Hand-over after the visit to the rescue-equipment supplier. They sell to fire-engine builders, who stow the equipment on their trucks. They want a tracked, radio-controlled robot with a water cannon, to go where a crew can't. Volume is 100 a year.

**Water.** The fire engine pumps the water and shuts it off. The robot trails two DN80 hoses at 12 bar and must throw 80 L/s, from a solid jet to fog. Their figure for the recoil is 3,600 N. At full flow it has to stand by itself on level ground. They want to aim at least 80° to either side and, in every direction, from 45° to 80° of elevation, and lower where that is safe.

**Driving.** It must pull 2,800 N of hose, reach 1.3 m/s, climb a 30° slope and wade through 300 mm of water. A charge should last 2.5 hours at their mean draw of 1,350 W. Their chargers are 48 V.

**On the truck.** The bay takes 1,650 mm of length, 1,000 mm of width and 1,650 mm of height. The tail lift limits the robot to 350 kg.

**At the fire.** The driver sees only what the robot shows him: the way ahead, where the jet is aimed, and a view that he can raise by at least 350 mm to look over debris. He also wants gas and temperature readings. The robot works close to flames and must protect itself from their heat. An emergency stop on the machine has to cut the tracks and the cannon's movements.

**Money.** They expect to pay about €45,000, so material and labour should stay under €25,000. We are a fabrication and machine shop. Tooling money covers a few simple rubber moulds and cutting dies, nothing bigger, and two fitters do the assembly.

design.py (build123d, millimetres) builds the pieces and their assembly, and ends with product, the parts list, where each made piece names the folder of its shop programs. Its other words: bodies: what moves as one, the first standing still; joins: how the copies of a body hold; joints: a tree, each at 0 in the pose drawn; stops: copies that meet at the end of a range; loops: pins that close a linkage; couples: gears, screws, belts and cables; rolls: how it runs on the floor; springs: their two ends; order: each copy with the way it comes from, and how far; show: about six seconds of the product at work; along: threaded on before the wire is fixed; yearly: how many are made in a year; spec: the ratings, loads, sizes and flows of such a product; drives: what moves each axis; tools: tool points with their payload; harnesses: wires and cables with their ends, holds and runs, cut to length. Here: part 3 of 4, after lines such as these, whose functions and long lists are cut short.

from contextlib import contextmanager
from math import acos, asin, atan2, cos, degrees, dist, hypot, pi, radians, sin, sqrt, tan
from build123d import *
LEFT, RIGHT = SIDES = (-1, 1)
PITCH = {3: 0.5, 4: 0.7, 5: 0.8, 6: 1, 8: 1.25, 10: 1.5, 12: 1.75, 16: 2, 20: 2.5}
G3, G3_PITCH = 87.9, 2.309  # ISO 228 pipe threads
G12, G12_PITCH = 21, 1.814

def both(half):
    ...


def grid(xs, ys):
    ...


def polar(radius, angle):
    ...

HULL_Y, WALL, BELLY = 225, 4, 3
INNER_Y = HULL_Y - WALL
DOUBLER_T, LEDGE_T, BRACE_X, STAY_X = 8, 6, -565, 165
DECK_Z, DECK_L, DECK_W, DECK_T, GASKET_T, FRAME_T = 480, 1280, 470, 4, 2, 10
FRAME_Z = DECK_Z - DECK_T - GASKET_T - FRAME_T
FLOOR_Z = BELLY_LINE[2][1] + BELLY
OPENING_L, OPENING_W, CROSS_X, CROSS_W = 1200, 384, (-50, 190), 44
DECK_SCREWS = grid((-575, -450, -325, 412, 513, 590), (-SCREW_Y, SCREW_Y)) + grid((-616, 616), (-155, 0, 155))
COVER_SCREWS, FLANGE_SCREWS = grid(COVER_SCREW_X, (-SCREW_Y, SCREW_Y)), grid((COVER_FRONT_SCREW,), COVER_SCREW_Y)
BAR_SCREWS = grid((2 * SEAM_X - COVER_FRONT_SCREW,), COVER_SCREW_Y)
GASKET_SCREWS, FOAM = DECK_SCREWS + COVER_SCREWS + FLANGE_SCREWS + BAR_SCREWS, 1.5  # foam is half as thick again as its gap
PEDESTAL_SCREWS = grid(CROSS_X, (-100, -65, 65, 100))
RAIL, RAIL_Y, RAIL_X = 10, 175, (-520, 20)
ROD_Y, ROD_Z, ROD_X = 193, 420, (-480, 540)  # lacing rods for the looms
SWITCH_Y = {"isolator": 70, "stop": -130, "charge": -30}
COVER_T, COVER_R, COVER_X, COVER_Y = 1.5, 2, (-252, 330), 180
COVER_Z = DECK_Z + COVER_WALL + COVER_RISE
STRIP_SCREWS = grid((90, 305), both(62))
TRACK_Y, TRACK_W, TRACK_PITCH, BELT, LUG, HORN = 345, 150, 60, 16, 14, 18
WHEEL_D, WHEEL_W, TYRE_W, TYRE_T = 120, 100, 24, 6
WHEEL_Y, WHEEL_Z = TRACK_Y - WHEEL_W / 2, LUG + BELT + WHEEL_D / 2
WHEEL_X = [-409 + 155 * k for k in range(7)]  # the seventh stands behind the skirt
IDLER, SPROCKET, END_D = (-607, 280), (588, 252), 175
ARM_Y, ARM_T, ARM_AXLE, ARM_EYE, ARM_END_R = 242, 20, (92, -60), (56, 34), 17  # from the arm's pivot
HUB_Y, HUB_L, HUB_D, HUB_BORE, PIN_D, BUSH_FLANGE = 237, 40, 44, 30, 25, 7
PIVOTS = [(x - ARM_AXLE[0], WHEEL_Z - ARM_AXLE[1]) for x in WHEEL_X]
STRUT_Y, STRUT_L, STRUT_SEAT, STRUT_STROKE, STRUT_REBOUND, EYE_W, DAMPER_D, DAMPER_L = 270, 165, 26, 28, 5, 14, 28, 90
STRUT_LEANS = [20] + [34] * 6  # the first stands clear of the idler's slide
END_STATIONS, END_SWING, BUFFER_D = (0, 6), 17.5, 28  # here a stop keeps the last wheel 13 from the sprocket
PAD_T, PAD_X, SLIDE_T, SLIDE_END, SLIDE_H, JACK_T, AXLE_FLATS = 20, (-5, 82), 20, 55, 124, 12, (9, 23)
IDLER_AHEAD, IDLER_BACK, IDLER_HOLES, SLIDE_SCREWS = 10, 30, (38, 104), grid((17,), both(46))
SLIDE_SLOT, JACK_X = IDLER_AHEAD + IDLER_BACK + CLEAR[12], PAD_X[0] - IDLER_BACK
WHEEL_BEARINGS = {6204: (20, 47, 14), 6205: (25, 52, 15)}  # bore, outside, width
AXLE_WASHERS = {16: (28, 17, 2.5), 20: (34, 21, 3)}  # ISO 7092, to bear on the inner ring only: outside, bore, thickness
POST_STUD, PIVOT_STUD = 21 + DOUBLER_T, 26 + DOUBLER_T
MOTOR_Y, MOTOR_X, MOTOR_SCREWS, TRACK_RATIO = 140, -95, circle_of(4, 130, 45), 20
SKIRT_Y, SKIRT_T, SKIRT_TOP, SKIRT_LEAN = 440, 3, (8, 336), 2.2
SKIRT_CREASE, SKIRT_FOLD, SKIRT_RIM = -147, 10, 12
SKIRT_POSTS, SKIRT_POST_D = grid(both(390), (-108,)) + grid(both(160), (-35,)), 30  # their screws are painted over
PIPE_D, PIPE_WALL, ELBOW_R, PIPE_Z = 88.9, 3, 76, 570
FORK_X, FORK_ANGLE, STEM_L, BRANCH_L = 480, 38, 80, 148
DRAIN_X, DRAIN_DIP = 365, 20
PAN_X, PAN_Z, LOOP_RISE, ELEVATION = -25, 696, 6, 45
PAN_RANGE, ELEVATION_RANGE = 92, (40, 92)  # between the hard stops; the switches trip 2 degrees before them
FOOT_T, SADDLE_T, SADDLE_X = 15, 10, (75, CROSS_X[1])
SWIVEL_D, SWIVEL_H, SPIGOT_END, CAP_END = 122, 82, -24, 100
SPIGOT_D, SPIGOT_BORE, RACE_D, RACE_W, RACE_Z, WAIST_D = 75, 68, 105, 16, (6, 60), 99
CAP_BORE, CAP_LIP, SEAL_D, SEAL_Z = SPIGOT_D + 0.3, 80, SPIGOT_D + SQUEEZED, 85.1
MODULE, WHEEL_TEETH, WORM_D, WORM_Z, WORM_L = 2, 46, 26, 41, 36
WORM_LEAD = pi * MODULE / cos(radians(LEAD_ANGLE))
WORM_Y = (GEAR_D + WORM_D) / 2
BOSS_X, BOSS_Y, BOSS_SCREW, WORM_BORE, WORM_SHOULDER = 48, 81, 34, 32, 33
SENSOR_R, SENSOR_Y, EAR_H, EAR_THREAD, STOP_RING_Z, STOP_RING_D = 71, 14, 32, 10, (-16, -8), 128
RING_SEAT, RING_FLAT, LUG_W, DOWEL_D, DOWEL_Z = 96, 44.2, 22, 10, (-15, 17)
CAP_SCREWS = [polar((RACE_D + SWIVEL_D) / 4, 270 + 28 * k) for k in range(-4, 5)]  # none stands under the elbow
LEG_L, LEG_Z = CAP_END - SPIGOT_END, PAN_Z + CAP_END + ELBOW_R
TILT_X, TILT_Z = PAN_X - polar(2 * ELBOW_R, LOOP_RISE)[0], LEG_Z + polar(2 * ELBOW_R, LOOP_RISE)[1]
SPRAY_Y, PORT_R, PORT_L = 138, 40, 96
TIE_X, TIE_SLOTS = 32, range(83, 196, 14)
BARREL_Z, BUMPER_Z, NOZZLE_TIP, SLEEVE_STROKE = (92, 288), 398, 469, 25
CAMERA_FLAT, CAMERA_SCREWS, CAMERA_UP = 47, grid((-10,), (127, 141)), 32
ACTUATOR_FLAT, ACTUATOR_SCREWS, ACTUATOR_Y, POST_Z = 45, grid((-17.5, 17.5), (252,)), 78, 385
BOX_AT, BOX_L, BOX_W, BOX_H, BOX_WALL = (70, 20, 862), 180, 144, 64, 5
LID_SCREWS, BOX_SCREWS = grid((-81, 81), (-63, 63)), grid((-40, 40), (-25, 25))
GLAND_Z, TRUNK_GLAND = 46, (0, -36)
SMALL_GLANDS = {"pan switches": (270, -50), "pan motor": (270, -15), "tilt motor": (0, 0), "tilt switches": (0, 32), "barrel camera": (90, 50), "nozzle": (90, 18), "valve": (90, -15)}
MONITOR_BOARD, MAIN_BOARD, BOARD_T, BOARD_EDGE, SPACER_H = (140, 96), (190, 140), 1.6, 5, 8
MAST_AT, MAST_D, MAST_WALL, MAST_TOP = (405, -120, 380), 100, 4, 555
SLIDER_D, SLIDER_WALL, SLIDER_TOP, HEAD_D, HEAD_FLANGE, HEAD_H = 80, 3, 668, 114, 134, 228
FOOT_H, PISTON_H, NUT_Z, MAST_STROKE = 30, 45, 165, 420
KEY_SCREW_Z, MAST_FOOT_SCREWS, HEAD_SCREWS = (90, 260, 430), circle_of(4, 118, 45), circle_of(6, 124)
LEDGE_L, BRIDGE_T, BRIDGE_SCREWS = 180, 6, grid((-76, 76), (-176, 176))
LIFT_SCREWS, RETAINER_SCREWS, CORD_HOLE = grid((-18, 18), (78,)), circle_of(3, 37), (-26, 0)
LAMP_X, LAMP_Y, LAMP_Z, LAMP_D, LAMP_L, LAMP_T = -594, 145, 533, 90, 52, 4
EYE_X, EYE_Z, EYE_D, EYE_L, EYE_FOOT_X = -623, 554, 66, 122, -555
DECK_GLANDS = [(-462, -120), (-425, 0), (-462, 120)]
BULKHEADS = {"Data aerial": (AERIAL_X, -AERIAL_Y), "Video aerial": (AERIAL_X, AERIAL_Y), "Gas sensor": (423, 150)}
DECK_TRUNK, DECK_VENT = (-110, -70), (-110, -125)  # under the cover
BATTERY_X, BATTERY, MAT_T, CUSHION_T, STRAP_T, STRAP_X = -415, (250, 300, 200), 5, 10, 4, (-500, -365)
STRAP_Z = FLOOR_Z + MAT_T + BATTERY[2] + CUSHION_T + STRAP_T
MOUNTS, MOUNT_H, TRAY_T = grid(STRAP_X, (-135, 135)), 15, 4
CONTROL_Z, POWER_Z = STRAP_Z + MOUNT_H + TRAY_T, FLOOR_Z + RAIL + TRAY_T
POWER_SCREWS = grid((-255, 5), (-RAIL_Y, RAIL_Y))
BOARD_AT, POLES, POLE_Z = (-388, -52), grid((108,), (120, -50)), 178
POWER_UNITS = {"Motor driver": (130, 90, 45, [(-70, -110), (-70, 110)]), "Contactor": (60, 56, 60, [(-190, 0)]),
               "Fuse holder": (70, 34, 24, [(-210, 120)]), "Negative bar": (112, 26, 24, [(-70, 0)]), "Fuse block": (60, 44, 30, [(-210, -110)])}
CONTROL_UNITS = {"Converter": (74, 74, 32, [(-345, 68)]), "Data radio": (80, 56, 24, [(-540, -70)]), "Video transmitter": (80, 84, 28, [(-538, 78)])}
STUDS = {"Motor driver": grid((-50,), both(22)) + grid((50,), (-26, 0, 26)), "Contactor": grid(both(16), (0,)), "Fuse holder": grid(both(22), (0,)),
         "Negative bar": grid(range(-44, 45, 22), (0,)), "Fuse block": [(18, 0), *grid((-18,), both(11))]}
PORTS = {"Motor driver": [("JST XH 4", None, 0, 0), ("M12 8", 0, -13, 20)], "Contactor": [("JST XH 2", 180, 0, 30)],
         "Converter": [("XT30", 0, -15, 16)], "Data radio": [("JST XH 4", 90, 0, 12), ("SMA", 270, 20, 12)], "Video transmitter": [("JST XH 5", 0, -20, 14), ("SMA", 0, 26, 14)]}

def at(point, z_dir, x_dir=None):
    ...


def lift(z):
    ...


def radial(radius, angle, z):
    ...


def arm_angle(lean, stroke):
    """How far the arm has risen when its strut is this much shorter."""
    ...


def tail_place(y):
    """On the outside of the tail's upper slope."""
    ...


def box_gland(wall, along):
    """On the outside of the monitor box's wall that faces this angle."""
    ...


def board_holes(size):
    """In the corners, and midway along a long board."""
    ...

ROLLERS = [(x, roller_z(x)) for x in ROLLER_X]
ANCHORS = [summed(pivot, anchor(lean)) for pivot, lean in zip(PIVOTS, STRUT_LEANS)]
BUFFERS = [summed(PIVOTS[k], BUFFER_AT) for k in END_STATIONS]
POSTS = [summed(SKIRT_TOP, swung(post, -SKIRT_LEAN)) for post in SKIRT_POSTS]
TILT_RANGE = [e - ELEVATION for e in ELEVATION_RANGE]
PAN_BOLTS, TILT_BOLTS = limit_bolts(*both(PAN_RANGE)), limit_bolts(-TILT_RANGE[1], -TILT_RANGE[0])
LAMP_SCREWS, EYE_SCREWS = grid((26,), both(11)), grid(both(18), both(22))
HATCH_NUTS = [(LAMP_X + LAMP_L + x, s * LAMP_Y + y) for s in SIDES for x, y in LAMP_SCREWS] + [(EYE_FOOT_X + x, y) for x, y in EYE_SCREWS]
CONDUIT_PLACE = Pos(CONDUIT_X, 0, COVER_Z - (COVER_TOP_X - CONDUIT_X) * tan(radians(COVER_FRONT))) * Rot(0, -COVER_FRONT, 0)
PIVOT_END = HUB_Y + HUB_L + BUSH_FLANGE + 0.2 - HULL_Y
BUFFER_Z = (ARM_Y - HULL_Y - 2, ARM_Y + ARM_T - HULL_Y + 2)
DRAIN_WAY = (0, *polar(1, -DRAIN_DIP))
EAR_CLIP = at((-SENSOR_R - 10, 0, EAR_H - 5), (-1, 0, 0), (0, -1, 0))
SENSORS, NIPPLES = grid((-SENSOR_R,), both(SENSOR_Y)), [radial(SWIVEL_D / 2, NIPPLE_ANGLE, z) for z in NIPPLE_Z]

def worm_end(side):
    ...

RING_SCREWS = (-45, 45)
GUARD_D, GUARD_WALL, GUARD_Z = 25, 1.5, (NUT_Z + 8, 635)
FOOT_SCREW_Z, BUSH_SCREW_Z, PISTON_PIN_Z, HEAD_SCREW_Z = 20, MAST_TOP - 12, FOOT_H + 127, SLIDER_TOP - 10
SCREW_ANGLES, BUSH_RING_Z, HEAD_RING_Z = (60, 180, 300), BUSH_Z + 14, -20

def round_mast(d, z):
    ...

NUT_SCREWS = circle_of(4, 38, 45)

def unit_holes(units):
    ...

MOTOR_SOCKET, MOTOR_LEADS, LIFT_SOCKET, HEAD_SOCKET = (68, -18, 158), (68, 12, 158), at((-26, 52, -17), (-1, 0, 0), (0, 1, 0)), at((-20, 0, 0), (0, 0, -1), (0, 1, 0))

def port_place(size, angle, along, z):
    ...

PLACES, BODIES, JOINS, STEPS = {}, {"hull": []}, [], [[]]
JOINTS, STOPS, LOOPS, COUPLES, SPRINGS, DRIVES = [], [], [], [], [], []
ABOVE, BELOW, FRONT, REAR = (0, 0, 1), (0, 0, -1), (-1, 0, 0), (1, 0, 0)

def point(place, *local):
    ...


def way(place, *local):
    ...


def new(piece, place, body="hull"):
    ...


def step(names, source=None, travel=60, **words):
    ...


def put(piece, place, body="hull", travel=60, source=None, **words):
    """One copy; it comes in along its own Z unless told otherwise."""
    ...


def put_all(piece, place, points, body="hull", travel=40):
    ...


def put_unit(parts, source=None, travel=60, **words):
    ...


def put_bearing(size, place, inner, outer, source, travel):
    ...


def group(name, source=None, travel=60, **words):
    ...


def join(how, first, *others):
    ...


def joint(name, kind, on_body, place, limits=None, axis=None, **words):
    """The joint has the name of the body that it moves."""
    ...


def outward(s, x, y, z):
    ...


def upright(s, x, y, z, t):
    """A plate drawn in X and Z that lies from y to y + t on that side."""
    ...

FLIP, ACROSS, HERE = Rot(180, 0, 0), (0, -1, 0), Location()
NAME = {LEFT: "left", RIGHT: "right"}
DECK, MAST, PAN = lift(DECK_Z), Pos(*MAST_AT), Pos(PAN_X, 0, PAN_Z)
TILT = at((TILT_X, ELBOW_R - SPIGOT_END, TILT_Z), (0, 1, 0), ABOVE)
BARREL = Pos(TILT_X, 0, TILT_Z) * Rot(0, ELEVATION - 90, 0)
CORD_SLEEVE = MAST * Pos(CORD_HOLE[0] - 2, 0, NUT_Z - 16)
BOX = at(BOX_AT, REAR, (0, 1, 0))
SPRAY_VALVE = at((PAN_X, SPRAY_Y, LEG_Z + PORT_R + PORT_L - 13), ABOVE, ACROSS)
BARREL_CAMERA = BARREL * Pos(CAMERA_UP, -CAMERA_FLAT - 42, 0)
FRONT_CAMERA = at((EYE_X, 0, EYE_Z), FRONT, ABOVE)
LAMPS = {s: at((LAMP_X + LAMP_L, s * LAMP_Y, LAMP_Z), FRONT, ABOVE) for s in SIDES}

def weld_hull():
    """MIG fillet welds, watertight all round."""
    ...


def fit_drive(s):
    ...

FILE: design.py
def fit_studs(s):
    """Pivots and posts pass through the hull's side and its doublers, bedded in sealant."""
    def from_inside(piece, x, z):
        aside = [[60 if x > bar else -60, 0, 0] for bar in CROSS_X if abs(x - bar) < CROSS_W]
        put(piece, outward(s, x, INNER_Y - DOUBLER_T, z) * FLIP, path=[[0, -100 * s, 0], *aside, [0, 0, DECK_Z - z + 20]])

    for piece, points, fastener in (("Arm pivot", PIVOTS, "Lock nut M16"), ("Strut post", ANCHORS, "Lock nut M12"), ("Roller axle", ROLLERS, "Lock nut M12"),
                                    ("Stop stud", BUFFERS, "Lock nut M12"), ("Skirt post", POSTS, "Hex bolt M12x35")):
        step([new(piece, outward(s, x, HULL_Y, z)) for x, z in points], (0, s, 0))
        for x, z in points:
            from_inside(fastener, x, z)


def fit_wheel(piece, s, x, z, carrier, body):
    """Gives the copy that runs on the track."""
    hub, out, inward = outward(s, x, WHEEL_Y, z), (0, s, 0), (0, -s, 0)
    bearing, sleeve, nut = (6205, "Idler spacer", 20) if piece == "Idler" else (6204, "Bearing spacer", 16)
    deep = WHEEL_BEARINGS[bearing][2] + 2
    with group(body, out, 140):
        wheel = rim = put(piece, hub, body)
        if piece == "Road wheel":
            for place, source in ((hub, inward), (hub * lift(WHEEL_W) * FLIP, out)):
                rim = join("overmould", put("Tyre", place, body, 30, source), wheel)
        join("press", put_bearing(bearing, hub * lift(2), carrier, body, inward, 30)[1], wheel)
        put(sleeve, hub * lift(deep), carrier, 100)
        join("press", put_bearing(bearing, hub * lift(WHEEL_W - deep), carrier, body, out, 30)[1], wheel)
    put(f"Axle washer M{nut}", hub * lift(WHEEL_W - 2), carrier)
    put(f"Lock nut M{nut}", hub * lift(WHEEL_W - 2 + AXLE_WASHERS[nut][2]), carrier)
    joint(body, "hinge", carrier, hub, axis=ACROSS)
    return rim


def fit_station(s, k):
    """Trailing arm and coil-over damper."""
    (x, z), (ax, az), out, inward = PIVOTS[k], ANCHORS[k], (0, s, 0), (0, -s, 0)
    arm, wheel, strut, rod = (f"{NAME[s]} {word} {k + 1}" for word in ("arm", "wheel", "strut", "spring"))
    droop, bump = (arm_angle(STRUT_LEANS[k], stroke) for stroke in (-STRUT_REBOUND, STRUT_STROKE))
    if k in END_STATIONS:
        n = END_STATIONS.index(k)
        bump, buffer = END_SWING, put("Buffer", outward(s, BUFFERS[n][0], HULL_Y + BUFFER_Z[0], BUFFERS[n][1]))
        join("snap", buffer, f"Stop stud-{SIDES.index(s) * len(BUFFERS) + n + 1}")
    hub = Pos(x, s * HUB_Y, z) * Rot(0, -20, 0) * at((0, 0, 0), out, ABOVE)
    with group(arm, out, 70):
        boss = put("Arm boss", hub, arm)
        lever = join("weld", put("Wheel arm", upright(s, x, ARM_Y, z, ARM_T), arm, source=out), boss)
        for mouth, source in ((hub, inward), (hub * lift(HUB_L) * FLIP, out)):
            join("press", put("Arm bush", mouth, arm, 30, source), boss)
            put("O-ring 25x3", mouth * lift(2.5 - BUSH_FLANGE), arm, 20, source)
        put("Grease nipple", hub * radial(HUB_D / 2, 0, HUB_L / 2), arm, 20)
        put("Wheel axle", outward(s, WHEEL_X[k], ARM_Y + ARM_T, WHEEL_Z), arm)
    put("Pivot washer", outward(s, x, HULL_Y + PIVOT_END, z))
    put("Hex bolt M8x16", outward(s, x, HULL_Y + PIVOT_END + 3, z))
    top, foot = Vector(ax, s * STRUT_Y, az), Vector(x + ARM_EYE[0], s * STRUT_Y, z + ARM_EYE[1])
    upper, lower = (at(a, b - a, Vector(0, 1, 0).cross(b - a)) for a, b in ((top, foot), (foot, top)))
    with group(strut, out, 60):
        damper = put_unit([("Strut tube", upper, strut), ("Strut rod", lower, rod)])
        spring = put("End spring" if k in END_STATIONS else "Spring", upper * lift(STRUT_SEAT), strut, 160, way(lower))
        put("Spring nut", upper, strut, 50, way(lower))
    put("Shoulder screw 10x16", outward(s, ax, ARM_Y + ARM_T, az))
    put("Shoulder screw 10x16", outward(s, foot.X, ARM_Y + ARM_T, foot.Z), arm)
    joint(arm, "hinge", "hull", hub * lift(HUB_L / 2), [droop, bump], ACROSS)
    joint(strut, "hinge", "hull", upper, axis=ACROSS)
    joint(rod, "slide", strut, lower)
    LOOPS.append({"between": [rod, arm], "at": point(lower), "axis": ACROSS})
    SPRINGS.append({"copy": spring, "from": [strut, point(upper, 0, 0, STRUT_SEAT)], "to": [rod, point(lower, 0, 0, STRUT_SEAT)]})
    STOPS.extend([{"joint": arm, "at": droop, "between": damper}, {"joint": arm, "at": bump, "between": [lever, buffer] if k in END_STATIONS else damper}])
    return arm, wheel


def fit_running_gear(s):
    pad = outward(s, IDLER[0], HULL_Y + PAD_T, IDLER[1])
    jack = pad * at((JACK_X, 0, -9), FRONT, ABOVE)
    with group(f"{NAME[s]} tensioner", (0, s, 0)):
        join("weld", put("Idler slide", pad), put("Jack block", jack))
        put("Idler axle", pad * lift(SLIDE_T))
    put_all("Washer M12", pad * lift(SLIDE_T), SLIDE_SCREWS)
    put_all("Hex bolt M12x40", pad * lift(SLIDE_T + 2.5), SLIDE_SCREWS)
    put("Thin nut M10", jack * lift(JACK_T))
    put("Hex bolt M10x60", jack * lift(60 - IDLER_BACK), travel=70)
    stations = [fit_station(s, k) for k in range(len(WHEEL_X))]
    running = [(wheel, fit_wheel("Road wheel", s, x, WHEEL_Z, arm, wheel)) for x, (arm, wheel) in zip(WHEEL_X, stations)]
    running.append((f"{NAME[s]} idler", fit_wheel("Idler", s, *IDLER, "hull", f"{NAME[s]} idler")))
    for k, (x, z) in enumerate(ROLLERS):
        hub = outward(s, x, WHEEL_Y, z)
        body = joint(f"{NAME[s]} roller {k + 1}", "hinge", "hull", hub, axis=ACROSS)
        running.append((body, put("Return roller", hub, body, 120)))
        put("Roller washer", hub * lift(WHEEL_W + 0.3))
        put("Hex bolt M8x16", hub * lift(WHEEL_W + 2.3))
    return running


def fit_track(s, running):
    track = put("Track", upright(s, 0, TRACK_Y, 0, 0), in_place="wound")  # an endless belt, worked on from the side; sliding the idler back gives 50 of slack
    sprocket = f"Sprocket-{SIDES.index(s) + 1}"
    COUPLES.extend({"follows": body, "drive": f"{NAME[s]} track", "between": [rim, sprocket], "belt": track} for body, rim in running)


def fit_units(units, tray):
    for piece, (length, width, _, places) in units.items():
        put_all(piece, tray, places)
    put_all("Cap screw M4x8", tray * lift(4), unit_holes(units))


def fit_board(piece, size, place, body="hull"):
    put_all("Board spacer", place, board_holes(size), body, 70)
    put(piece, place * lift(SPACER_H), body, 70)
    put_all("Cap screw M3x6", place * lift(SPACER_H + BOARD_T), board_holes(size), body, 70)


def fit_electrics():
    with group("power tray", path=[[0, 0, 40], [-140, 0, 0], [0, 0, 320]]):
        put("Power tray", lift(POWER_Z))
        fit_units(POWER_UNITS, lift(POWER_Z))
    put_all("Cap screw M6x12", lift(POWER_Z), POWER_SCREWS, travel=370)
    for pad in put_all("Battery pad", lift(FLOOR_Z), grid(STRAP_X, (0,)), travel=380):
        join("glue", pad, "Hull belly-1")
    battery = put("Battery", Pos(BATTERY_X, 0, FLOOR_Z + MAT_T), travel=380)
    join("glue", battery, *put_all("Strap pad", lift(STRAP_Z - STRAP_T - (1 + FOAM) * CUSHION_T / 2), grid(STRAP_X, (0,)), travel=180))
    put_all("Battery strap", HERE, grid(STRAP_X, (0,)), travel=360)
    put_all("Cap screw M6x12", lift(FLOOR_Z + RAIL + STRAP_T), grid(STRAP_X, both(RAIL_Y)))
    put_all("Rubber mount", lift(STRAP_Z), MOUNTS)
    with group("control tray", ABOVE, 150):
        put("Control tray", lift(CONTROL_Z))
        fit_units(CONTROL_UNITS, lift(CONTROL_Z))
        fit_board("Main board", MAIN_BOARD, Pos(*BOARD_AT, CONTROL_Z))
    put_all("Cap screw M4x8", lift(CONTROL_Z), MOUNTS)
    inside = [way(tail_place(0), 0, 0, -50), [-70, 0, 0], [0, 0, 140]]
    for piece, name, span in (("Isolator", "isolator", 35), ("Charge socket", "charge", 23)):
        put(piece, tail_place(SWITCH_Y[name]))
        put_all("Button screw M5x16", tail_place(SWITCH_Y[name]) * lift(5), grid(both(span), (0,)))
        step([new("Lock nut M5", tail_place(SWITCH_Y[name]) * Pos(x, 0, -BELLY) * FLIP) for x in both(span)], path=inside)
    put("Stop button", tail_place(SWITCH_Y["stop"]))
    put("Stop button nut", tail_place(SWITCH_Y["stop"]) * lift(-BELLY) * FLIP, path=inside)


def fit_mast():
    bridge = Pos(MAST_AT[0], 0, MAST_AT[2])
    with group("mast", ABOVE, 180):
        join("press", put("Mast bridge", bridge), put("Cable bush", MAST * Pos(*CORD_HOLE, -BRIDGE_T)))
        foot = put("Mast foot", MAST)
        put_all("Cap screw M6x16", MAST * lift(10), MAST_FOOT_SCREWS)
        inner, outer = put_bearing(6001, MAST * lift(FOOT_H - 8), "lift screw", "hull", ABOVE, 30)
        join("press", outer, foot)
        put("Bearing retainer", MAST * lift(FOOT_H))
        put_all("Cap screw M4x8", MAST * lift(FOOT_H + 2), RETAINER_SCREWS)
        cord = put("Coiled cord", MAST * lift(FOOT_H) * Rot(0, 0, 180))
        piston = put("Mast piston", MAST, "mast", 140)
        join("press", put("Cord sleeve", CORD_SLEEVE, "mast", 20), piston)  # its collar takes the cord's pull
        screw, nut = put_unit([("Lead screw", MAST, "lift screw"), ("Lead nut", MAST * lift(NUT_Z), "mast")], ABOVE, 220)
        join("press", screw, inner)
        join("snap", put("Circlip 12", MAST * lift(FOOT_H - 9.05), "lift screw", source=BELOW), screw)
        by = put_unit([("Lift motor", MAST * lift(-BRIDGE_T)), ("Lift motor output", MAST * lift(-BRIDGE_T), "lift screw")], BELOW)
        put_all("Cap screw M5x16", MAST, LIFT_SCREWS)
        with group("screw guard", ABOVE, 460):
            join("glue", put("Guard flange", MAST * lift(GUARD_Z[0]), "mast"), put("Screw guard", MAST, "mast"))
        put_all("Cap screw M5x30", MAST * lift(GUARD_Z[0] + 10), NUT_SCREWS, "mast")
        put("Mast slider", MAST, "mast", 580)
        for place in round_mast(SLIDER_D - 0.4, PISTON_PIN_Z):
            put("Set screw M4x10", MAST * place, "mast", 20)
        with group("mast tube", ABOVE, 680):
            put("Mast tube", MAST)
            put("Mast key", MAST, travel=540)
            step([new("Button screw M4x8", MAST * radial(MAST_D / 2, 0, z)) for z in KEY_SCREW_Z], REAR, 20)
        with group("mast bush", ABOVE, 200):
            bush = put("Mast bush", MAST)
            join("snap", put("Mast wiper", MAST * lift(MAST_TOP + 4), travel=20), bush)
            join("snap", put("O-ring 87x3", MAST * lift(BUSH_RING_Z), travel=25, source=BELOW), bush)
        for piece, z in (("Button screw M5x12", FOOT_SCREW_Z), ("Button screw M4x8", BUSH_SCREW_Z)):
            for place in round_mast(MAST_D, z):
                put(piece, MAST * place, travel=16)
    put_all("Cap screw M6x12", bridge, BRIDGE_SCREWS, travel=130)
    joint("mast", "slide", "hull", MAST, [0, MAST_STROKE])
    joint("lift screw", "hinge", "hull", MAST)
    COUPLES.append({"follows": "lift screw", "drive": "mast", "ratio": -360 / 4, "between": [screw, nut], "unit": True})
    STOPS.extend([{"joint": "mast", "at": 0, "between": [piston, foot]}, {"joint": "mast", "at": MAST_STROKE, "between": [piston, bush]}])
    SPRINGS.append({"copy": cord, "from": ["hull", point(MAST, 0, 0, FOOT_H)], "to": ["mast", point(MAST, 0, 0, NUT_Z - 16)]})
    DRIVES.append({"joint": "mast", "by": by, "rated": 400, "peak": 700, "speed": 20, "brake": True})  # 0.8 N m at 300 rpm; no brake, but Tr16x4 locks itself


def fit_deck():
    land = lift(FRAME_Z + FRAME_T)
    put("Hatch bar", lift(FRAME_Z))
    put("Deck gasket", land * lift((1 - FOAM) * GASKET_T / 2), travel=620)
    put_all("Gasket ring", land, GASKET_SCREWS)
    put_all("Washer M10", land, PEDESTAL_SCREWS)
    with group("deck", ABOVE, 620):
        deck = put("Deck", DECK)
        put("Gland M16", DECK * Pos(*DECK_TRUNK))
        put("Hull vent", DECK * Pos(*DECK_VENT))
        for piece, spot in BULKHEADS.items():
            put(piece, DECK * Pos(*spot))
            put("Bulkhead nut", DECK * Pos(*spot, -DECK_T) * FLIP)
    join("snap", put("Mast grommet", Pos(*MAST_AT[:2], DECK_Z), travel=620), deck)
    with group("hatch", ABOVE):
        join("press", put("Hatch", DECK), *step([new("Blind nut M5", DECK * Pos(x, y, -DECK_T)) for x, y in HATCH_NUTS], BELOW, 20))
        put_all("Gland M12", DECK, DECK_GLANDS)
        put("Camera bracket", DECK * Pos(EYE_FOOT_X, 0))
        put_all("Button screw M5x12", DECK * Pos(EYE_FOOT_X, 0, 2), EYE_SCREWS, travel=90)
        for s, lamp in LAMPS.items():
            foot = DECK * Pos(LAMP_X + LAMP_L, s * LAMP_Y)
            with group(f"{NAME[s]} lamp", ABOVE):
                put("Lamp bracket", foot)
                put_unit([("Lamp", lamp), ("Lamp lens", lamp * lift(LAMP_L - 6))], FRONT)
                put_all("Button screw M5x10", lamp * lift(-LAMP_T) * FLIP, grid((-4,), both(11)))
            put_all("Button screw M5x14", foot * lift(LAMP_T), LAMP_SCREWS)
    put_all("Button screw M6x16", DECK, DECK_SCREWS + BAR_SCREWS)
    put_unit([("Front camera", FRONT_CAMERA), ("Front camera window", FRONT_CAMERA * lift(-8))], ABOVE)
    for s in SIDES:
        put_all("Button screw M5x8", outward(s, EYE_FOOT_X, EYE_D / 2 + 4, EYE_Z - 20), grid(both(15), (0,)), travel=20)
    head = MAST * lift(SLIDER_TOP)
    with group("mast head", ABOVE):
        plate = put("Head plate", head, "mast")
        join("snap", put("O-ring 69x3", head * lift(HEAD_RING_Z), "mast", 15, BELOW), plate)
    put("O-ring 80x3", head * lift(12.8), "mast")
    for place in round_mast(SLIDER_D, HEAD_SCREW_Z):
        put("Button screw M5x10", MAST * place, "mast", 20)
    by = put_unit([("Mast camera base", head * lift(14), "mast"), ("Mast camera dome", head * lift(14), "camera pan")], ABOVE)
    put_all("Cap screw M5x25", head * lift(26), HEAD_SCREWS, "mast", 28)
    joint("camera pan", "hinge", "mast", head, [-170, 170])
    DRIVES.append({"joint": "camera pan", "by": by, "rated": 1, "peak": 2, "speed": 60})


def fit_pipework():
    """TIG butt and fillet welds."""
    fork = Pos(FORK_X, 0, PIPE_Z)
    inlets = [fork * radial(BRANCH_L, s * FORK_ANGLE, 0) for s in SIDES]
    drain = at((DRAIN_X, 0, PIPE_Z), DRAIN_WAY, FRONT) * lift(PORT_R)
    with group("pipework", path=[[0, 0, 2], [-10, 0, 0], [0, 0, 120]]):
        foot = put("Pedestal foot", DECK)
        saddles = [join("weld", put("Saddle", at((x, 0, PIPE_Z), REAR, (0, 1, 0)), source=ABOVE), foot) for x in SADDLE_X]
        gusset = join("weld", put("Elbow gusset", Pos(PAN_X + ELBOW_R, SADDLE_T / 2, PIPE_Z + ELBOW_R) * Rot(90, 0, 0), source=ABOVE), foot)
        pipe = join("weld", put("Feed pipe", at((0, 0, PIPE_Z), REAR, DRAIN_WAY), source=ABOVE), *saddles)
        stem = join("weld", put("Fork stem", fork, source=REAR), pipe)
        elbow = join("weld", put("Elbow", at((PAN_X, 0, PIPE_Z + ELBOW_R), BELOW, REAR), source=ABOVE, travel=100), pipe, gusset)
        riser = join("weld", put("Riser", Pos(PAN_X, 0, PIPE_Z + ELBOW_R)), elbow)
        join("weld", put("Spigot", PAN), riser)
        branches = []
        for s, inlet in zip(SIDES, inlets):
            branches.append(join("weld", put("Inlet branch", fork * Rot(90 + 90 * s, 0, 0) * Rot(0, 0, 180 - FORK_ANGLE), source=way(inlet)), stem, *branches))
            join("weld", put("Pipe nipple", inlet), branches[-1])
        join("weld", put("Port nipple", drain), pipe)
        put("Drain cock", drain * lift(PORT_L - 13))
        for inlet in inlets:
            put("Check valve", inlet * lift(16))
            put_unit([("Hose coupling", inlet * lift(68)), ("Coupling guard", inlet * lift(68))], way(inlet))
    put_all("Hex bolt M10x35", DECK * lift(FOOT_T), PEDESTAL_SCREWS)
    with group("cover", ABOVE, 330):
        cover = put("Cover", lift(COVER_Z))
        for s in SIDES:
            join("weld", put("Cover cheek", at((COVER_X[1] - 3 - s * COVER_T / 2, 0, DECK_Z), (s, 0, 0), (0, s, 0)), source=REAR), cover)
        join("press", cover, *step([new("Blind nut M5", Pos(x, y, COVER_Z - COVER_T)) for x, y in STRIP_SCREWS], BELOW, 20))
        put("Conduit elbow", CONDUIT_PLACE)
        put("Conduit nut", CONDUIT_PLACE * lift(-COVER_T) * FLIP, travel=20)
    put_all("Button screw M6x16", DECK * lift(COVER_T), COVER_SCREWS + FLANGE_SCREWS)
    put("Cover strip", lift(COVER_Z), path=[[0, 0, 2], [20, 0, 0], [0, 0, 200]])
    put_all("Button screw M5x10", lift(COVER_Z + COVER_T), STRIP_SCREWS)
    return inlets

def fit_swivel(name, frame, spigot, inner, outer, motor_side, limits, bolts, rated, peak, speed):
    """All between a spigot, on the body inner, and its cap, on the body outer. The housing is packed with EP grease."""
    along, title, turning = way(frame), name.capitalize(), f"{name} worm"
    ring = put(f"{title} stop ring", frame * lift(STOP_RING_Z[0]), inner, 120)
    for angle in RING_SCREWS:
        put("Set screw M4x16", frame * radial(RING_SEAT / 2 + 16, angle, sum(STOP_RING_Z) / 2), inner, 25)
    put_all("Hex bolt M6x8", frame * lift(STOP_RING_Z[1]), bolts, inner)
    put("V-ring", frame * lift(STOP_RING_Z[1]), inner, 110)
    put_bearing(71915, frame * lift(RACE_Z[0]), inner, outer, along, 100)
    join("press", put("Key 4x4x32", frame, inner, 40, way(frame, *REAR)), spigot)
    wheel = put("Worm wheel", frame, inner, 90)
    with group(f"{name} housing", along, 110):
        housing = put("Swivel housing", frame, outer)
        dowel = put("Stop dowel", frame * Pos(-SENSOR_R, 0, DOWEL_Z[0]), outer, 30, way(frame, *BELOW))
        join("press", housing, dowel, put_bearing(71915, frame * lift(RACE_Z[1]), inner, outer, along, 40)[1])
        for nipple in NIPPLES:
            put("Grease nipple", frame * nipple, outer, 20)
    join("snap", put("Circlip 75", frame * lift(RACE_Z[1] + RACE_W + 0.05), inner, 30), spigot)
    STOPS.extend({"joint": name, "at": limit, "between": [dowel, ring]} for limit in limits)
    shaft = frame * at((0, WORM_Y, WORM_Z), (motor_side, 0, 0), (0, 1, 0))
    motor_end, knob_end = frame * worm_end(motor_side), frame * worm_end(-motor_side)
    worm = put("Worm", shaft, turning, 140, lead=WORM_LEAD, at=point(shaft))
    for end in (motor_end, knob_end):
        rings = put_bearing(7201, end * lift(WORM_SHOULDER - BOSS_X), turning, outer, way(end), 50)
        join("press", rings[0], worm)
        join("press", rings[1], housing)
    join("press", put("Seal ring", knob_end * lift(-4.9), outer, 45), put("Worm seal", knob_end * lift(-4), outer, 45))
    put("Worm cover", knob_end, outer, 40)
    knob = shaft * lift(-59) * FLIP
    by = put_unit([(f"{title} motor", motor_end, outer), (f"{title} motor shaft", shaft * lift(BOSS_X), turning)], way(motor_end), 20)
    for end in (motor_end, knob_end):
        put_all("Cap screw M5x16", end * lift(6), grid(both(BOSS_SCREW), (0,)), outer, 25)
    put("Hand knob", knob, turning, 30)
    put("Set screw M5x8", knob * radial(12, 0, 8), turning, 12)
    put_all("Proximity switch", frame * lift(EAR_H), SENSORS, outer, 50)
    joint(turning, "hinge", outer, shaft)
    COUPLES.append({"follows": turning, "drive": name, "ratio": -WHEEL_TEETH, "between": [worm, wheel]})
    DRIVES.append({"joint": name, "by": by, "rated": rated, "peak": peak, "speed": speed, "brake": True})  # no brake, but the worm locks itself


def fit_monitor():
    joint("pan", "hinge", "hull", PAN, list(both(PAN_RANGE)))
    joint("tilt", "hinge", "pan", TILT, TILT_RANGE)
    fit_swivel("pan", PAN, "Spigot-1", "hull", "pan", 1, both(PAN_RANGE), PAN_BOLTS, 30, 48, 24)  # 2.4 N m x 46, at an efficiency of 0.28
    with group("loop", ABOVE):
        cap = put("Swivel cap", PAN, "pan")
        elbow = join("weld", put("Elbow", at((PAN_X, 0, PAN_Z + CAP_END), ABOVE, (0, 1, 0)), "pan"), cap)
        pipe = join("weld", put("Loop pipe", at((PAN_X, ELBOW_R, LEG_Z), (0, 1, 0), ABOVE), "pan"), elbow)
        bend = join("weld", put("Return bend", at((PAN_X, ELBOW_R + LEG_L, LEG_Z), (0, 1, 0), (TILT_X - PAN_X, 0, TILT_Z - LEG_Z)), "pan"), pipe)
        far_cap = join("weld", put("Swivel cap", TILT, "pan", source=ACROSS), bend)
        join("weld", put("Port nipple", Pos(PAN_X, SPRAY_Y, LEG_Z + PORT_R), "pan"), pipe)
        join("weld", put("Tie plate", Pos(PAN_X, 0, LEG_Z - PIPE_D / 2), "pan", source=BELOW), pipe)
        join("weld", put("Box arm", lift(LEG_Z - 2.5), "pan", source=REAR), pipe, put("Box plate", BOX, "pan"))
        for frame, seat in ((PAN, cap), (TILT, far_cap)):
            join("snap", put("O-ring 75x3", frame * lift(SEAL_Z), "pan", 30, way(frame, *BELOW)), seat)
    put_all("Cap screw M5x20", PAN * lift(SWIVEL_H + 8), CAP_SCREWS, "pan")
    with group("tilt swivel", ACROSS, 25):
        spigot = put("Spigot", TILT, "tilt")
        elbow = join("weld", put("Elbow", at((TILT_X, ELBOW_R, TILT_Z), ACROSS, way(BARREL)), "tilt"), spigot)
        join("weld", put("Pipe nipple", BARREL * lift(ELBOW_R), "tilt"), elbow)
        fit_swivel("tilt", TILT, spigot, "tilt", "pan", -1, TILT_RANGE, TILT_BOLTS, 75, 120, 10)  # 6 N m x 46, at an efficiency of 0.28
    put_all("Cap screw M5x20", TILT * lift(SWIVEL_H + 8), CAP_SCREWS, "pan")
    put("Cable clip", TILT * EAR_CLIP, "pan")
    put("Cap screw M4x8", TILT * EAR_CLIP * lift(2), "pan")
    put("Spray valve", SPRAY_VALVE, "pan")
    put("Spray stem", SPRAY_VALVE * lift(70), "pan")
    put("Spray cap", SPRAY_VALVE * lift(70 + 86), "pan")
    with group("monitor box", REAR):
        put("Monitor box", BOX, "pan")
        put("Gland M16", BOX * box_gland(*TRUNK_GLAND), "pan")
        for gland in SMALL_GLANDS.values():
            put("Gland M12", BOX * box_gland(*gland), "pan")
    put_all("Button screw M5x10", BOX * lift(BOX_WALL), BOX_SCREWS, "pan", 80)
    fit_board("Monitor board", MONITOR_BOARD, BOX * lift(BOX_WALL), "pan")


def fit_nozzle():
    along = way(BARREL)
    with group("barrel", along):
        barrel = put("Barrel", BARREL, "tilt")
        with group("vanes", way(BARREL, *BELOW), 140):
            vane = join("weld", *[put("Vane", BARREL * lift(165.5) * turn, "tilt", 110, along) for turn in (Rot(90, 0, 0), Rot(0, 0, 90) * Rot(-90, 0, 0))])  # TIG tacks
        join("press", vane, barrel)
        join("snap", put("O-ring 82x3", BARREL * lift(270.2), "tilt", 25), barrel)
    with group("nozzle", along):
        put("Nozzle body", BARREL, "tilt")
        put("Spider", BARREL * lift(BARREL_Z[1]), "tilt", source=way(BARREL, *BELOW))
        put("Baffle", BARREL, "tilt", 180)
        put("Lock nut M10", BARREL * lift(BARREL_Z[1]) * FLIP, "tilt")
        put("O-ring 85x3", BARREL * lift(402.1), "tilt")
    sleeve = put("Nozzle sleeve", BARREL, "nozzle", 160)
    join("glue", put("Nozzle bumper", BARREL * lift(BUMPER_Z), "nozzle", 90), sleeve)
    by = put_unit([("Nozzle actuator", BARREL, "tilt"), ("Nozzle actuator rod", BARREL, "nozzle")], (0, 1, 0))
    step([new("Cap screw M4x10", BARREL * at((x, ACTUATOR_FLAT + 4, z), (0, 1, 0)), "tilt") for x, z in ACTUATOR_SCREWS], (0, 1, 0))
    put("Cap screw M6x30", BARREL * radial(ACTUATOR_Y + 5, 90, POST_Z), "nozzle")
    plate = BARREL * Pos(0, -CAMERA_FLAT, 0) * Rot(90, 0, 0)
    with group("barrel camera", ACROSS):
        put("Camera plate", plate, "tilt")
        put_unit([("Barrel camera", BARREL_CAMERA, "tilt"), ("Barrel camera hood", BARREL_CAMERA, "tilt"), ("Barrel camera window", BARREL_CAMERA * lift(152), "tilt")], ACROSS)
        put_all("Cap screw M4x10", plate * FLIP, grid((CAMERA_UP + 6,), (-98, -110)), "tilt")
    put_all("Cap screw M4x8", plate * lift(4), CAMERA_SCREWS, "tilt")
    joint("nozzle", "slide", "tilt", BARREL * lift(POST_Z), [-SLEEVE_STROKE, 0])
    DRIVES.append({"joint": "nozzle", "by": by, "rated": 400, "peak": 600, "speed": 8})


def close_up():
    put("Box gasket", BOX * lift(BOX_H + (1 - FOAM) / 2), "pan")
    put_all("Lid ring", BOX * lift(BOX_H), LID_SCREWS, "pan")
    put("Box lid", BOX * lift(BOX_H + 1), "pan")
    put_all("Button screw M4x12", BOX * lift(BOX_H + 4), LID_SCREWS, "pan")
    for s in SIDES:
        place = Pos(SKIRT_TOP[0], s * SKIRT_Y, SKIRT_TOP[1]) * Rot(0, SKIRT_LEAN, 0) * at((0, 0, 0), (0, s, 0), (-s, 0, 0))
        with group(f"{NAME[s]} skirt", (0, s, 0)):
            join("weld", put("Skirt", place), put("Skirt rim", place * lift(-SKIRT_T), source=(0, -s, 0)), put("Skirt rail", place * Pos(0, SKIRT_CREASE + 1, -SKIRT_T), source=(0, -s, 0)))
        put_all("Skirt screw", place, SKIRT_POSTS)


weld_hull()
for side in SIDES:
    fit_studs(side)
    fit_drive(side)
    fit_track(side, fit_running_gear(side))
fit_electrics()
fit_mast()
fit_deck()
INLETS = fit_pipework()
fit_monitor()
fit_nozzle()
close_up()


# ---------------------------------------------------------------- wiring
# 48 V, 70 A: battery, 80 A fuse, isolator, contactor, two track drivers (35 A each, 100 A peak). Each driver has three motor leads, and one cable for encoder and brake.
#   Behind the isolator the fuse block feeds the converter (10 A) and takes the charge (25 A).
# 24 V, 15 A: converter to main board. By way of a 2 A fuse and the stop button it feeds both brakes and the coils of contactor and drive relay; the controller reads that rail.
#   Only the drive relay feeds the bridges for mast, pan and tilt (3 A, 4.6 A peak) and nozzle, so the stop button cuts them with the tracks.
#   The trunk also takes a fused, unswitched 24 V to the monitor board: controller, spray valve, barrel camera's 12 V module, two encoders and four limit switches.
# 12 V, three times 3 A, made on the main board: lamps; radio and video transmitter; front camera, mast camera and gas sensor, each behind its own fuse.
TRUNK = ("+24V_DRIVE", "GND", "+24V_LOGIC", "CANH", "CANL", "VIDEO3")
BUS = ("+24V_STOP", "GND", "CANH", "CANL")
SENSING = ("+24V_FUSED", "GND")
MAIN_SOCKETS = {"supply": ("XT60", ("GND", "+24V")), "trunk": ("VH", TRUNK), "left driver": ("XH", BUS), "right driver": ("XH", BUS),
                "contactor": ("XH", ("+24V_STOP", "COIL_LOW")), "stop": ("XH", ("+24V_FUSED", "+24V_STOP")), "lift": ("XH", ("LIFT_A", "LIFT_B", "LIFT_TOP", "LIFT_FOOT", "GND")),
                "mast camera": ("XH", ("+12V_MAST", "GND", "VIDEO2", "HEAD_TX")), "gas": ("XH", ("+12V_GAS", "GND", "GAS")),
                "left lamp": ("XH", ("+12V_LAMP", "LAMP_L")), "right lamp": ("XH", ("+12V_LAMP", "LAMP_R")), "front camera": ("XH", ("+12V_FRONT", "GND", "VIDEO1")),
                "radio": ("XH", ("+12V_RADIO", "GND", "RADIO_TX", "RADIO_RX")), "video": ("XH", ("+12V_RADIO", "GND", "VIDEO1", "VIDEO2", "VIDEO3"))}
MONITOR_SOCKETS = {"trunk": ("VH", TRUNK), "pan motor": ("VH", ("PAN_A", "PAN_B", *SENSING, "PAN_Q1", "PAN_Q2")), "tilt motor": ("VH", ("TILT_A", "TILT_B", *SENSING, "TILT_Q1", "TILT_Q2")),
                   "pan switches": ("XH", (*SENSING, "PAN_LEFT", *SENSING, "PAN_RIGHT")), "tilt switches": ("XH", (*SENSING, "TILT_LOW", *SENSING, "TILT_HIGH")),
                   "nozzle": ("XH", ("NOZZLE_A", "NOZZLE_B")), "valve": ("XH", ("+24V_FUSED", "VALVE_LOW")), "barrel camera": ("XH", ("+12V", "GND", "VIDEO3"))}
COLOURS = ("red", "black", "white", "yellow", "green", "blue", "grey", "brown")
CUT_LENGTHS = {
    "Battery plus": [245], "Battery minus": [345], "Fuse block feed": [100], "Left driver plus": [145], "Left driver minus": [80],
    "Left motor leads": [340, 100, 92, 94], "Left encoder and brake": [340], "Right driver plus": [105], "Right driver minus": [135],
    "Right motor leads": [335, 100, 92, 94], "Right encoder and brake": [350], "Tail loom": [145, 210, 205, 315, 275, 220, 195, 325],
    "Converter input": [105, 220, 220], "Converter output": [140], "Signal loom": [115, 125, 135, 145, 160, 195, 370, 285, 470, 240, 250, 170],
    "Mast camera tail": [85, 180], "Radio cable": [155], "Video cable": [165], "Gas cable": [295, 290], "Data aerial feeder": [215, 320],
    "Video aerial feeder": [165, 320], "Left lamp cable": [345, 105], "Right lamp cable": [355, 105], "Front camera cable": [370, 127],
    "Trunk": [295, 525, 550, 170, 22, 45], "Pan motor cable": [63, 165], "Tilt motor cable": [71, 170, 185], "Valve cable": [59, 225],
    "Pan switches": [61, 255, 125, 80, 70], "Tilt switches": [63, 195, 155, 70, 55], "Barrel cables": [62, 235, 59, 185, 165, 245, 350, 390]}
HARNESSES = []


def place_of(copy):
    piece, number = copy.rsplit("-", 1)
    return PLACES[piece][int(number) - 1]


def end(copy, by, spot, out, row=None, **words):
    """spot, out and row are in the piece's own coordinates."""
    place = place_of(copy)
    return {"on": copy, "by": by, "at": point(place, *spot), "out": way(place, *out), **({"row": way(place, *row)} if row else {}), **words}


def plug(copy, by, mouth):
    return end(copy, by, point(mouth), way(mouth), way(mouth, *REAR))


def port(copy, k=0):
    piece = copy[:-2]
    by, *where = PORTS[piece][k]
    return plug(copy, by, port_place({**POWER_UNITS, **CONTROL_UNITS}[piece], *where))


def stud(copy, k, angle, layer=0):
    piece = copy[:-2]
    return end(copy, "ring M6", (*STUDS[piece][k], POWER_UNITS[piece][2] + 3 + 2.5 * layer), (*polar(1, angle), 0), ABOVE)


def header(board, name):
    sockets = MAIN_SOCKETS if board == "Main" else MONITOR_SOCKETS
    threaded = board == "Monitor" or name.endswith(("lamp", "front camera"))  # the housing goes on behind the gland
    return {"board": f"{board} board-1", "ref": f"J{list(sockets).index(name) + 1}", "keyed": "by its label and the length of its branch", "fitted_in_place": threaded}


def gland(copy):
    return {"by": copy, "at": point(place_of(copy), 0, 0, 10), "along": way(place_of(copy))}


def box_hold(name):
    return gland(f"Gland M12-{len(DECK_GLANDS) + list(SMALL_GLANDS).index(name) + 1}")


def clip(copy, d):
    return {"by": copy, "at": point(place_of(copy), d / 2 + 7, 0, d / 2 + 2), "along": way(place_of(copy), 0, 1, 0)}


def rod_ties(s, xs, inward, up):
    return {f"t{k + 1}": {"tie": f"Lacing rod-{SIDES.index(s) + 1}", "at": [x, s * (ROD_Y - inward), ROD_Z + up], "along": REAR} for k, x in enumerate(xs)}


def plate_tie(k, d):
    return {"tie": "Tie plate-1", "at": point(place_of("Tie plate-1"), TIE_X, sum(TIE_SLOTS[k:k + 2]) / 2, -2.3 - d / 2), "along": REAR}


def cable(kind, d, a, b, nets, amps, first=1):
    """The first two cores carry the load."""
    return {"kind": f"{len(nets)}x{kind}", "d": d, "from": a, "to": b, "cores": [[net, str(first + k), str(k + 1), COLOURS[k], amps if k < 2 else 0.02] for k, net in enumerate(nets)]}


def harness(name, after, ends, holds, runs, wires=(), cables=()):
    """From tie to tie the run is straight; each other stretch takes the next of the harness's cut lengths."""
    lengths, laid = iter(CUT_LENGTHS.get(name, ())), []
    ties = {key: hold["at"] for key, hold in holds.items() if "tie" in hold}
    for run in runs:
        run, via = run if isinstance(run, dict) else {"via": run}, []
        for a, b in zip(run["via"], run["via"][1:]):
            via.append(a)
            if isinstance(a, str):
                via.append(round(dist(ties[a], ties[b])) + 1 if a in ties and b in ties else next(lengths, 0))
        laid.append({**run, "via": via + [b]})
    HARNESSES.append({"name": name, "after": after, "ends": ends, "holds": holds, "runs": laid, "wires": list(wires), "cables": list(cables)})


def lead(name, a, b, points, net, size, amps, after="Battery-1"):
    harness(name, after, {"a": a, "b": b}, {}, [["a", *points, "b"]], [[net, "a.1", "b.1", f"{size} mm2 flex {'black' if net == '0V' else 'red'}", amps]])


def link(name, after, a, b, holds, via, kind, d, nets, amps):
    harness(name, after, {"a": a, "b": b}, holds, [["a", *via, "b"]], cables=[cable(kind, d, "a", "b", nets, amps)])


def wire_power():
    plus, minus = (end("Battery-1", "ring M8", (*pole, POLE_Z + 4), REAR, ABOVE) for pole in POLES)
    lead("Battery plus", plus, stud("Fuse holder-1", 0, 270), [(-245, 100, 285), (-238, 50, 215)], "BAT+", 35, 70)
    lead("Battery minus", minus, stud("Negative bar-1", 3, 270), [(-200, -48, 290), (-90, -42, 250), (-48, -46, 200)], "0V", 35, 70)
    lead("Fuse block feed", stud("Contactor-1", 0, 270), stud("Fuse block-1", 0, 90), [], "+48V", 6, 25)
    for k, s in enumerate(SIDES):
        driver, motor, side = f"Motor driver-{k + 1}", f"Motor stator-{k + 1}", NAME[s].capitalize()
        y = place_of(driver).position.Y
        lead(f"{side} driver plus", stud("Contactor-1", 1, 90 * s, k), stud(driver, 0, 180), [(-172, s * 55, 200)], "DRIVE+", 25, 35)
        lead(f"{side} driver minus", stud("Negative bar-1", 1 + k, 90 * s), stud(driver, 1, -50 * s), [(-88, s * 60, 192)], "0V", 25, 35)
        harness(f"{side} motor leads", "Battery-1", {"m": end(motor, "lead", MOTOR_LEADS, ABOVE, (0, 1, 0), pitch=7), **{p: stud(driver, 2 + i, 0) for i, p in enumerate("UVW")}},
                {"y": {"at": [70, y + 8, 225], "along": [0.8, 0, 0.6]}}, [{"via": ["m", (270, y + 20, 355), "y"], "cover": "sleeve"}, *(["y", p] for p in "UVW")],
                [[f"{side} {p}", f"m.{i + 1}", f"{p}.1", f"10 mm2 flex {COLOURS[3 + i]}", 35] for i, p in enumerate("UVW")])
        link(f"{side} encoder and brake", "Battery-1", port(driver, 1), plug(motor, "M12 8", Pos(*MOTOR_SOCKET)), {}, [(100, y - 22, 180), (220, s * MOTOR_Y + 10, 300)],
             "0.25 screened cable", 6, ("BRAKE+", "BRAKE-", "+5V", "ENC_0V", "ENC_A", "ENC_B", "ENC_Z", "TEMP"), 0.5)
    ends = {"fuse": stud("Fuse holder-1", 1, 90), "relay": stud("Contactor-1", 0, 90, 1), "block": stud("Fuse block-1", 2, 90), "bar": stud("Negative bar-1", 4, 90),
            "charge": end("Charge socket-1", "screw", (0, 0, -24), BELOW, REAR, pitch=10),
            **{name: end("Isolator-1", "ring M6", (x, 0, -39), (0, 1, 0), BELOW) for name, x in zip(("in", "out"), both(14))}}
    holds = {**rod_ties(RIGHT, range(-70, 491, 140), 0, -14.5), "y": {"at": [-155, 120, 340], "along": [-0.3, -0.5, -0.812]}}
    harness("Tail loom", "Stop button nut-1", ends, holds,
            [{"via": ["y", "t1", "t2", "t3", "t4", "t5"], "cover": "braid"}, ["y", (-185, 168, 215), "fuse"], ["y", (-200, 65, 225), "relay"], ["y", (-245, 20, 235), (-235, -60, 175), "block"],
             ["y", (-35, 50, 240), "bar"], ["t5", (570, 90, 425), "in"], ["t5", (575, 130, 425), "out"], ["t5", (560, 70, 375), (590, -20, 368), "charge"]],
            [["FUSED+", "fuse.1", "in.1", "35 mm2 flex red", 70], ["+48V", "out.1", "relay.1", "35 mm2 flex red", 70],
             ["CHARGE+", "charge.1", "block.1", "6 mm2 flex red", 18], ["0V", "charge.2", "bar.1", "6 mm2 flex black", 18]])
    harness("Converter input", "@control tray", {"c": port("Converter-1"), "plus": stud("Fuse block-1", 1, 180), "minus": stud("Negative bar-1", 0, 180)},
            {"y": {"at": [-262, 0, 310], "along": BELOW}}, [{"via": ["c", "y"], "cover": "sleeve"}, ["y", (-272, -100, 190), "plus"], ["y", (-150, 0, 228), "minus"]],
            [["AUX+", "plus.1", "c.2", "AWG16 red", 7], ["0V", "minus.1", "c.1", "AWG16 black", 7]])
    harness("Converter output", "@control tray", {"c": end("Converter-1", "lead", (-CONTROL_UNITS["Converter"][0] / 2, -10, 18), FRONT, (0, 1, 0)), "b": header("Main", "supply")}, {},
            [{"via": ["c", (-410, 50, 400), (-385, 20, 425), "b"], "cover": "twisted"}], [["+24V", "c.1", "b.2", "AWG14 red", 12.5], ["GND", "c.2", "b.1", "AWG14 black", 12.5]])


def wire_signals():
    def main(name, after, far, holds, via, kind, d, amps):
        link(name.capitalize() + " cable", after, header("Main", name), far, holds, via, kind, d, MAIN_SOCKETS[name][1], amps)

    loom = {"left driver": (port("Motor driver-1"), "0.25 twisted pair cable", 0.5), "right driver": (port("Motor driver-2"), "0.25 twisted pair cable", 0.5),
            "contactor": (port("Contactor-1"), "0.34 cable", 0.2), "stop": (end("Stop button-1", "screw", (0, 0, -42), BELOW, REAR), "0.34 cable", 1.2),
            "lift": (plug("Lift motor-1", "JST XH 5", LIFT_SOCKET), "0.34 cable", 1.8),
            "mast camera": (end("Coiled cord-1", "lead", (-CORD_HOLE[0], 0, 0), BELOW), "0.25 screened cable", 0.7)}
    short = {name: name.replace(" ", "_") for name in loom}
    ties = (-255, -130, -10, 110, 230, 360, 490)  # the bundle thickens toward the first
    harness("Signal loom", "@mast", {**{short[name]: far for name, (far, *_) in loom.items()}, **{short[name] + "_plug": header("Main", name) for name in loom}},
            {**rod_ties(LEFT, ties, 7, 0), **rod_ties(LEFT, ties[:5], 10, -4), **rod_ties(LEFT, ties[:1], 12.8, -3)},
            [*([short[name] + "_plug", "t1"] for name in loom), {"via": ["t1", "t2", "t3", "t4", "t5"], "cover": "ties"}, ["t1", (-215, -130, 350), (-262, -20, 215), "contactor"],
             ["t2", (-75, -140, 340), "left_driver"], ["t2", (-70, -110, 400), (-70, 90, 300), "right_driver"], ["t5", (285, -95, 352), "lift"],
             ["t5", (290, -150, 370), (350, -120, 343), "mast_camera"], ["t5", "t6", "t7", (575, -145, 375), "stop"]],
            cables=[cable(kind, 4.4, short[name] + "_plug", short[name], MAIN_SOCKETS[name][1], amps) for name, (_, kind, amps) in loom.items()])
    ties = {f"t{k + 1}": {"tie": "Screw guard-1", "at": point(MAST, -GUARD_D / 2 - 2.4, 0, NUT_Z + 80 + 100 * k), "along": ABOVE} for k in range(4)}
    link("Mast camera tail", "Cap screw M5x30-1", end("Cord sleeve-1", "lead", (0, 0, 18), ABOVE), {**plug("Mast camera base-1", "JST XH 4", HEAD_SOCKET), "fitted_in_place": True}, ties, ties,
         "0.25 screened cable", 4.4, MAIN_SOCKETS["mast camera"][1], 0.7)
    main("radio", "@control tray", port("Data radio-1"), {}, [(-525, -5, 400)], "0.25 screened cable", 4.4, 0.3)
    main("video", "@control tray", port("Video transmitter-1"), {}, [(-455, 10, 415)], "0.25 screened cable", 4.6, 0.8)
    # Slack lets the deck be propped 150 high while the gas sensor and the aerials are plugged in.
    ties = rod_ties(RIGHT, range(-250, 271, 130), 7, 0)
    main("gas", "@mast", end("Gas sensor-1", "M8 3", (0, 0, -14), BELOW), ties, [(-385, 100, 432), *ties, (350, 110, 415), (410, 80, 400)], "0.25 cable", 4.2, 0.1)
    for s, unit, aerial, first in ((LEFT, "Data radio-1", "Data aerial-1", (-500, -160, 400)), (RIGHT, "Video transmitter-1", "Video aerial-1", (-440, 140, 400))):
        ties = rod_ties(s, range(-370, 331, 140), 0, 6)
        harness(aerial[:-2] + " feeder", "@mast", {"a": port(unit, 1), "b": end(aerial, "SMA", (0, 0, -14), BELOW)}, ties, [["a", first, *ties, (470, s * 182, 432), (575, s * 160, 398), "b"]],
                cables=[{"kind": "RG316 coax", "d": 2.5, "from": "a", "to": "b"}])
    # Slack lets the hatch be stood up while these three are unplugged.
    for s, copy, number in ((LEFT, "Lamp-1", 1), (RIGHT, "Lamp-2", 3)):
        main(f"{NAME[s]} lamp", "@mast", end(copy, "lead", (-22, 0, -10), BELOW), {"g": gland(f"Gland M12-{number}")}, [(-500, s * 55 - 35, 435), (-570, s * 70, 430), (-530, s * 125, 415), "g", (-485, s * 128, 524)], "0.34 cable", 5, 1.3)
    main("front camera", "@mast", end("Front camera-1", "lead", (0, 0, -EYE_L - 14), BELOW), {"g": gland("Gland M12-2")}, [(-500, -30, 440), (-570, -10, 430), (-500, 15, 410), "g"], "0.25 screened cable", 5, 0.2)


def wire_monitor():
    def box(name, far, holds, via, d, amps):
        link(name.capitalize() + " cable", "Monitor board-1", header("Monitor", name), far, {"g": box_hold(name), **holds}, ["g", *via], "0.34 cable", d, MONITOR_SOCKETS[name][1], amps)

    holds = {"deck": gland("Gland M16-1"), "elbow": {"by": "Conduit elbow-1", "at": point(CONDUIT_PLACE, 0, -30, 27), "along": ACROSS},
             "tie": plate_tie(2, 17), "box": gland("Gland M16-2")}
    inlet = place_of("Gland M16-2")
    strip = {"by": "strip", "at": point(inlet, 0, 0, -12), "along": way(inlet, *BELOW), "body": "pan"}
    trunk = cable("1 twisted pair robot cable", 7.8, "a", "strip", TRUNK, 6.5)
    harness("Trunk", "@mast", {"a": header("Main", "trunk"), "strip": strip, "b": header("Monitor", "trunk")}, holds,
            [["a", (-250, -60, 432), (-160, -70, 415), "deck", (-125, -40, 585), (-120, 60, 570), (-160, 90, 510), (-150, 20, 495), "elbow"], {"via": ["elbow", (-160, -100, 600), (-105, -125, 640), (-112, -60, 705), (-112, 25, 770), (-75, 100, 805), "tie"], "cover": "conduit 12"},
             ["tie", (80, 170, 818), "box", "strip"], ["strip", "b"]],
            [[net, f"strip.{pin}", f"b.{pin}", f"1 mm2 flex {colour}", amps] for net, _, pin, colour, amps in trunk["cores"]], [trunk])
    box("pan motor", end("Pan motor-1", "lead", (0, 0, 122), ABOVE), {}, [(140, 8, 728), (178, 38, 730)], 5.5, 3)
    box("tilt motor", end("Tilt motor-1", "lead", (0, 28, 150), (0, 1, 0)), {"t": plate_tie(4, 6)}, [(90, 175, 850), "t"], 5.5, 3)
    box("valve", end("Spray valve-1", "lead", (61, 0, 12), BELOW), {}, [(80, 42, 995), (5, 68, 962)], 4.6, 0.4)
    for k, name, bridge, via in ((0, "pan switches", 0, [(85, -25, 735), (52, 25, 785), (45, 75, 812)]), (2, "tilt switches", 7, [(85, 195, 880)])):
        nets = MONITOR_SOCKETS[name][1]
        holds = {"g": box_hold(name), "t": plate_tie(bridge, 5.4), "y": {"at": [-140, 188, 812] if k else [-85, 30, 800], "along": REAR if k else [0.3, 0.9, 0.316]}}
        harness(name.capitalize(), "Monitor board-1", {"a": header("Monitor", name), **{f"s{i}": end(f"Proximity switch-{k + i + 1}", "lead", (0, 0, 13.5), ABOVE) for i in (0, 1)}},
                holds, [{"via": ["a", "g", *via, "t", "y"], "cover": "shrink"}, ["y", "s0"], ["y", "s1"]],
                cables=[cable("0.14 cable", 2.4, "a", f"s{i}", nets[3 * i:3 * i + 3], 0.02, 3 * i + 1) for i in (0, 1)])
    ends = {"a": header("Monitor", "barrel camera"), "b": header("Monitor", "nozzle"), "camera": end("Barrel camera-1", "lead", (0, 0, 62), BELOW),
            "actuator": end("Nozzle actuator-1", "lead", (0, ACTUATOR_Y, 236), BELOW)}
    holds = {"ga": box_hold("barrel camera"), "gb": box_hold("nozzle"), "y": {"at": [45, 110, 930], "along": [-0.2, 0.6, -0.775]}, "t": plate_tie(6, 9), "clip": clip("Cable clip-1", 8)}
    harness("Barrel cables", "@barrel camera", ends, holds,
            [["a", "ga", (90, 5, 1005), "y"], ["b", "gb", (90, 30, 990), "y"], ["y", (55, 170, 860), "t", (-115, 185, 795), (-170, 170, 795), "clip"],
             {"via": ["clip", (-180, -10, 810), (-160, -90, 880), "camera"], "cover": "sleeve"},  # silicone-coated glass, against the fire's heat
             {"via": ["clip", (-245, 55, 805), (-302, 72, 909), "actuator"], "cover": "sleeve"}],
            cables=[cable("0.25 screened robot cable", 4.4, "a", "camera", MONITOR_SOCKETS["barrel camera"][1], 0.2), cable("0.34 robot cable", 4.4, "b", "actuator", MONITOR_SOCKETS["nozzle"][1], 0.5)])


wire_power()
wire_signals()
wire_monitor()


# ---------------------------------------------------------------- pieces
def thread(male, d, z0, z1, pitch=None, place=HERE):
    return {"male": male, "d": d, "pitch": pitch or PITCH[d], "from": point(place, 0, 0, z0), "to": point(place, 0, 0, z1)}


def tapped(d, depth, place, points):
    return [thread(False, d, 0, -depth, place=place * Pos(*p)) for p in points]


def axle_threads(d, y):
    end = WHEEL_Y + WHEEL_W - 4 - y
    return [thread(True, d, 1 - ARM_T, -3), thread(True, d, end + d + 11, end + 3)]


LATHE_THREADS = {
    **dict.fromkeys(("Strut post", "Stop stud", "Roller axle"), [thread(True, 12, -POST_STUD, -3)]), "Spring nut": [thread(False, DAMPER_D, STRUT_SEAT, STRUT_SEAT - 10, 1.5)],
    "Arm pivot": [thread(True, 16, -PIVOT_STUD, -3.5)], "Wheel axle": axle_threads(16, ARM_Y + ARM_T), "Idler axle": axle_threads(20, HULL_Y + PAD_T + SLIDE_T),
    "Pipe nipple": [thread(True, G3, 38, 21, G3_PITCH)], "Port nipple": [thread(True, G12, PORT_L, PORT_L - 14, G12_PITCH)],
    "Barrel": [thread(False, G3, BARREL_Z[0], 114, G3_PITCH), thread(True, 85, BARREL_Z[1], 272, 2)], "Nozzle body": [thread(False, 85, 272, 284, 2)],
    "Baffle": [thread(True, 10, 272, 290)], "Spray stem": [thread(True, G12, -13, -3, G12_PITCH), thread(True, 12, 101, 89)], "Spray cap": [thread(False, 12, 15, 0)]}

ORANGE, BLACK, WHITE, STAINLESS, ZINC = "#ea7a38 paint", "#1c1c1e paint", "#f0f0f2 paint", "stainless steel", "zinc steel"
S235, S355, SS304, AL5052, AL6061, C45 = "mild steel S235", "structural steel S355", "stainless steel 304", "aluminium 5052-H32", "aluminium 6061-T6", "steel C45"
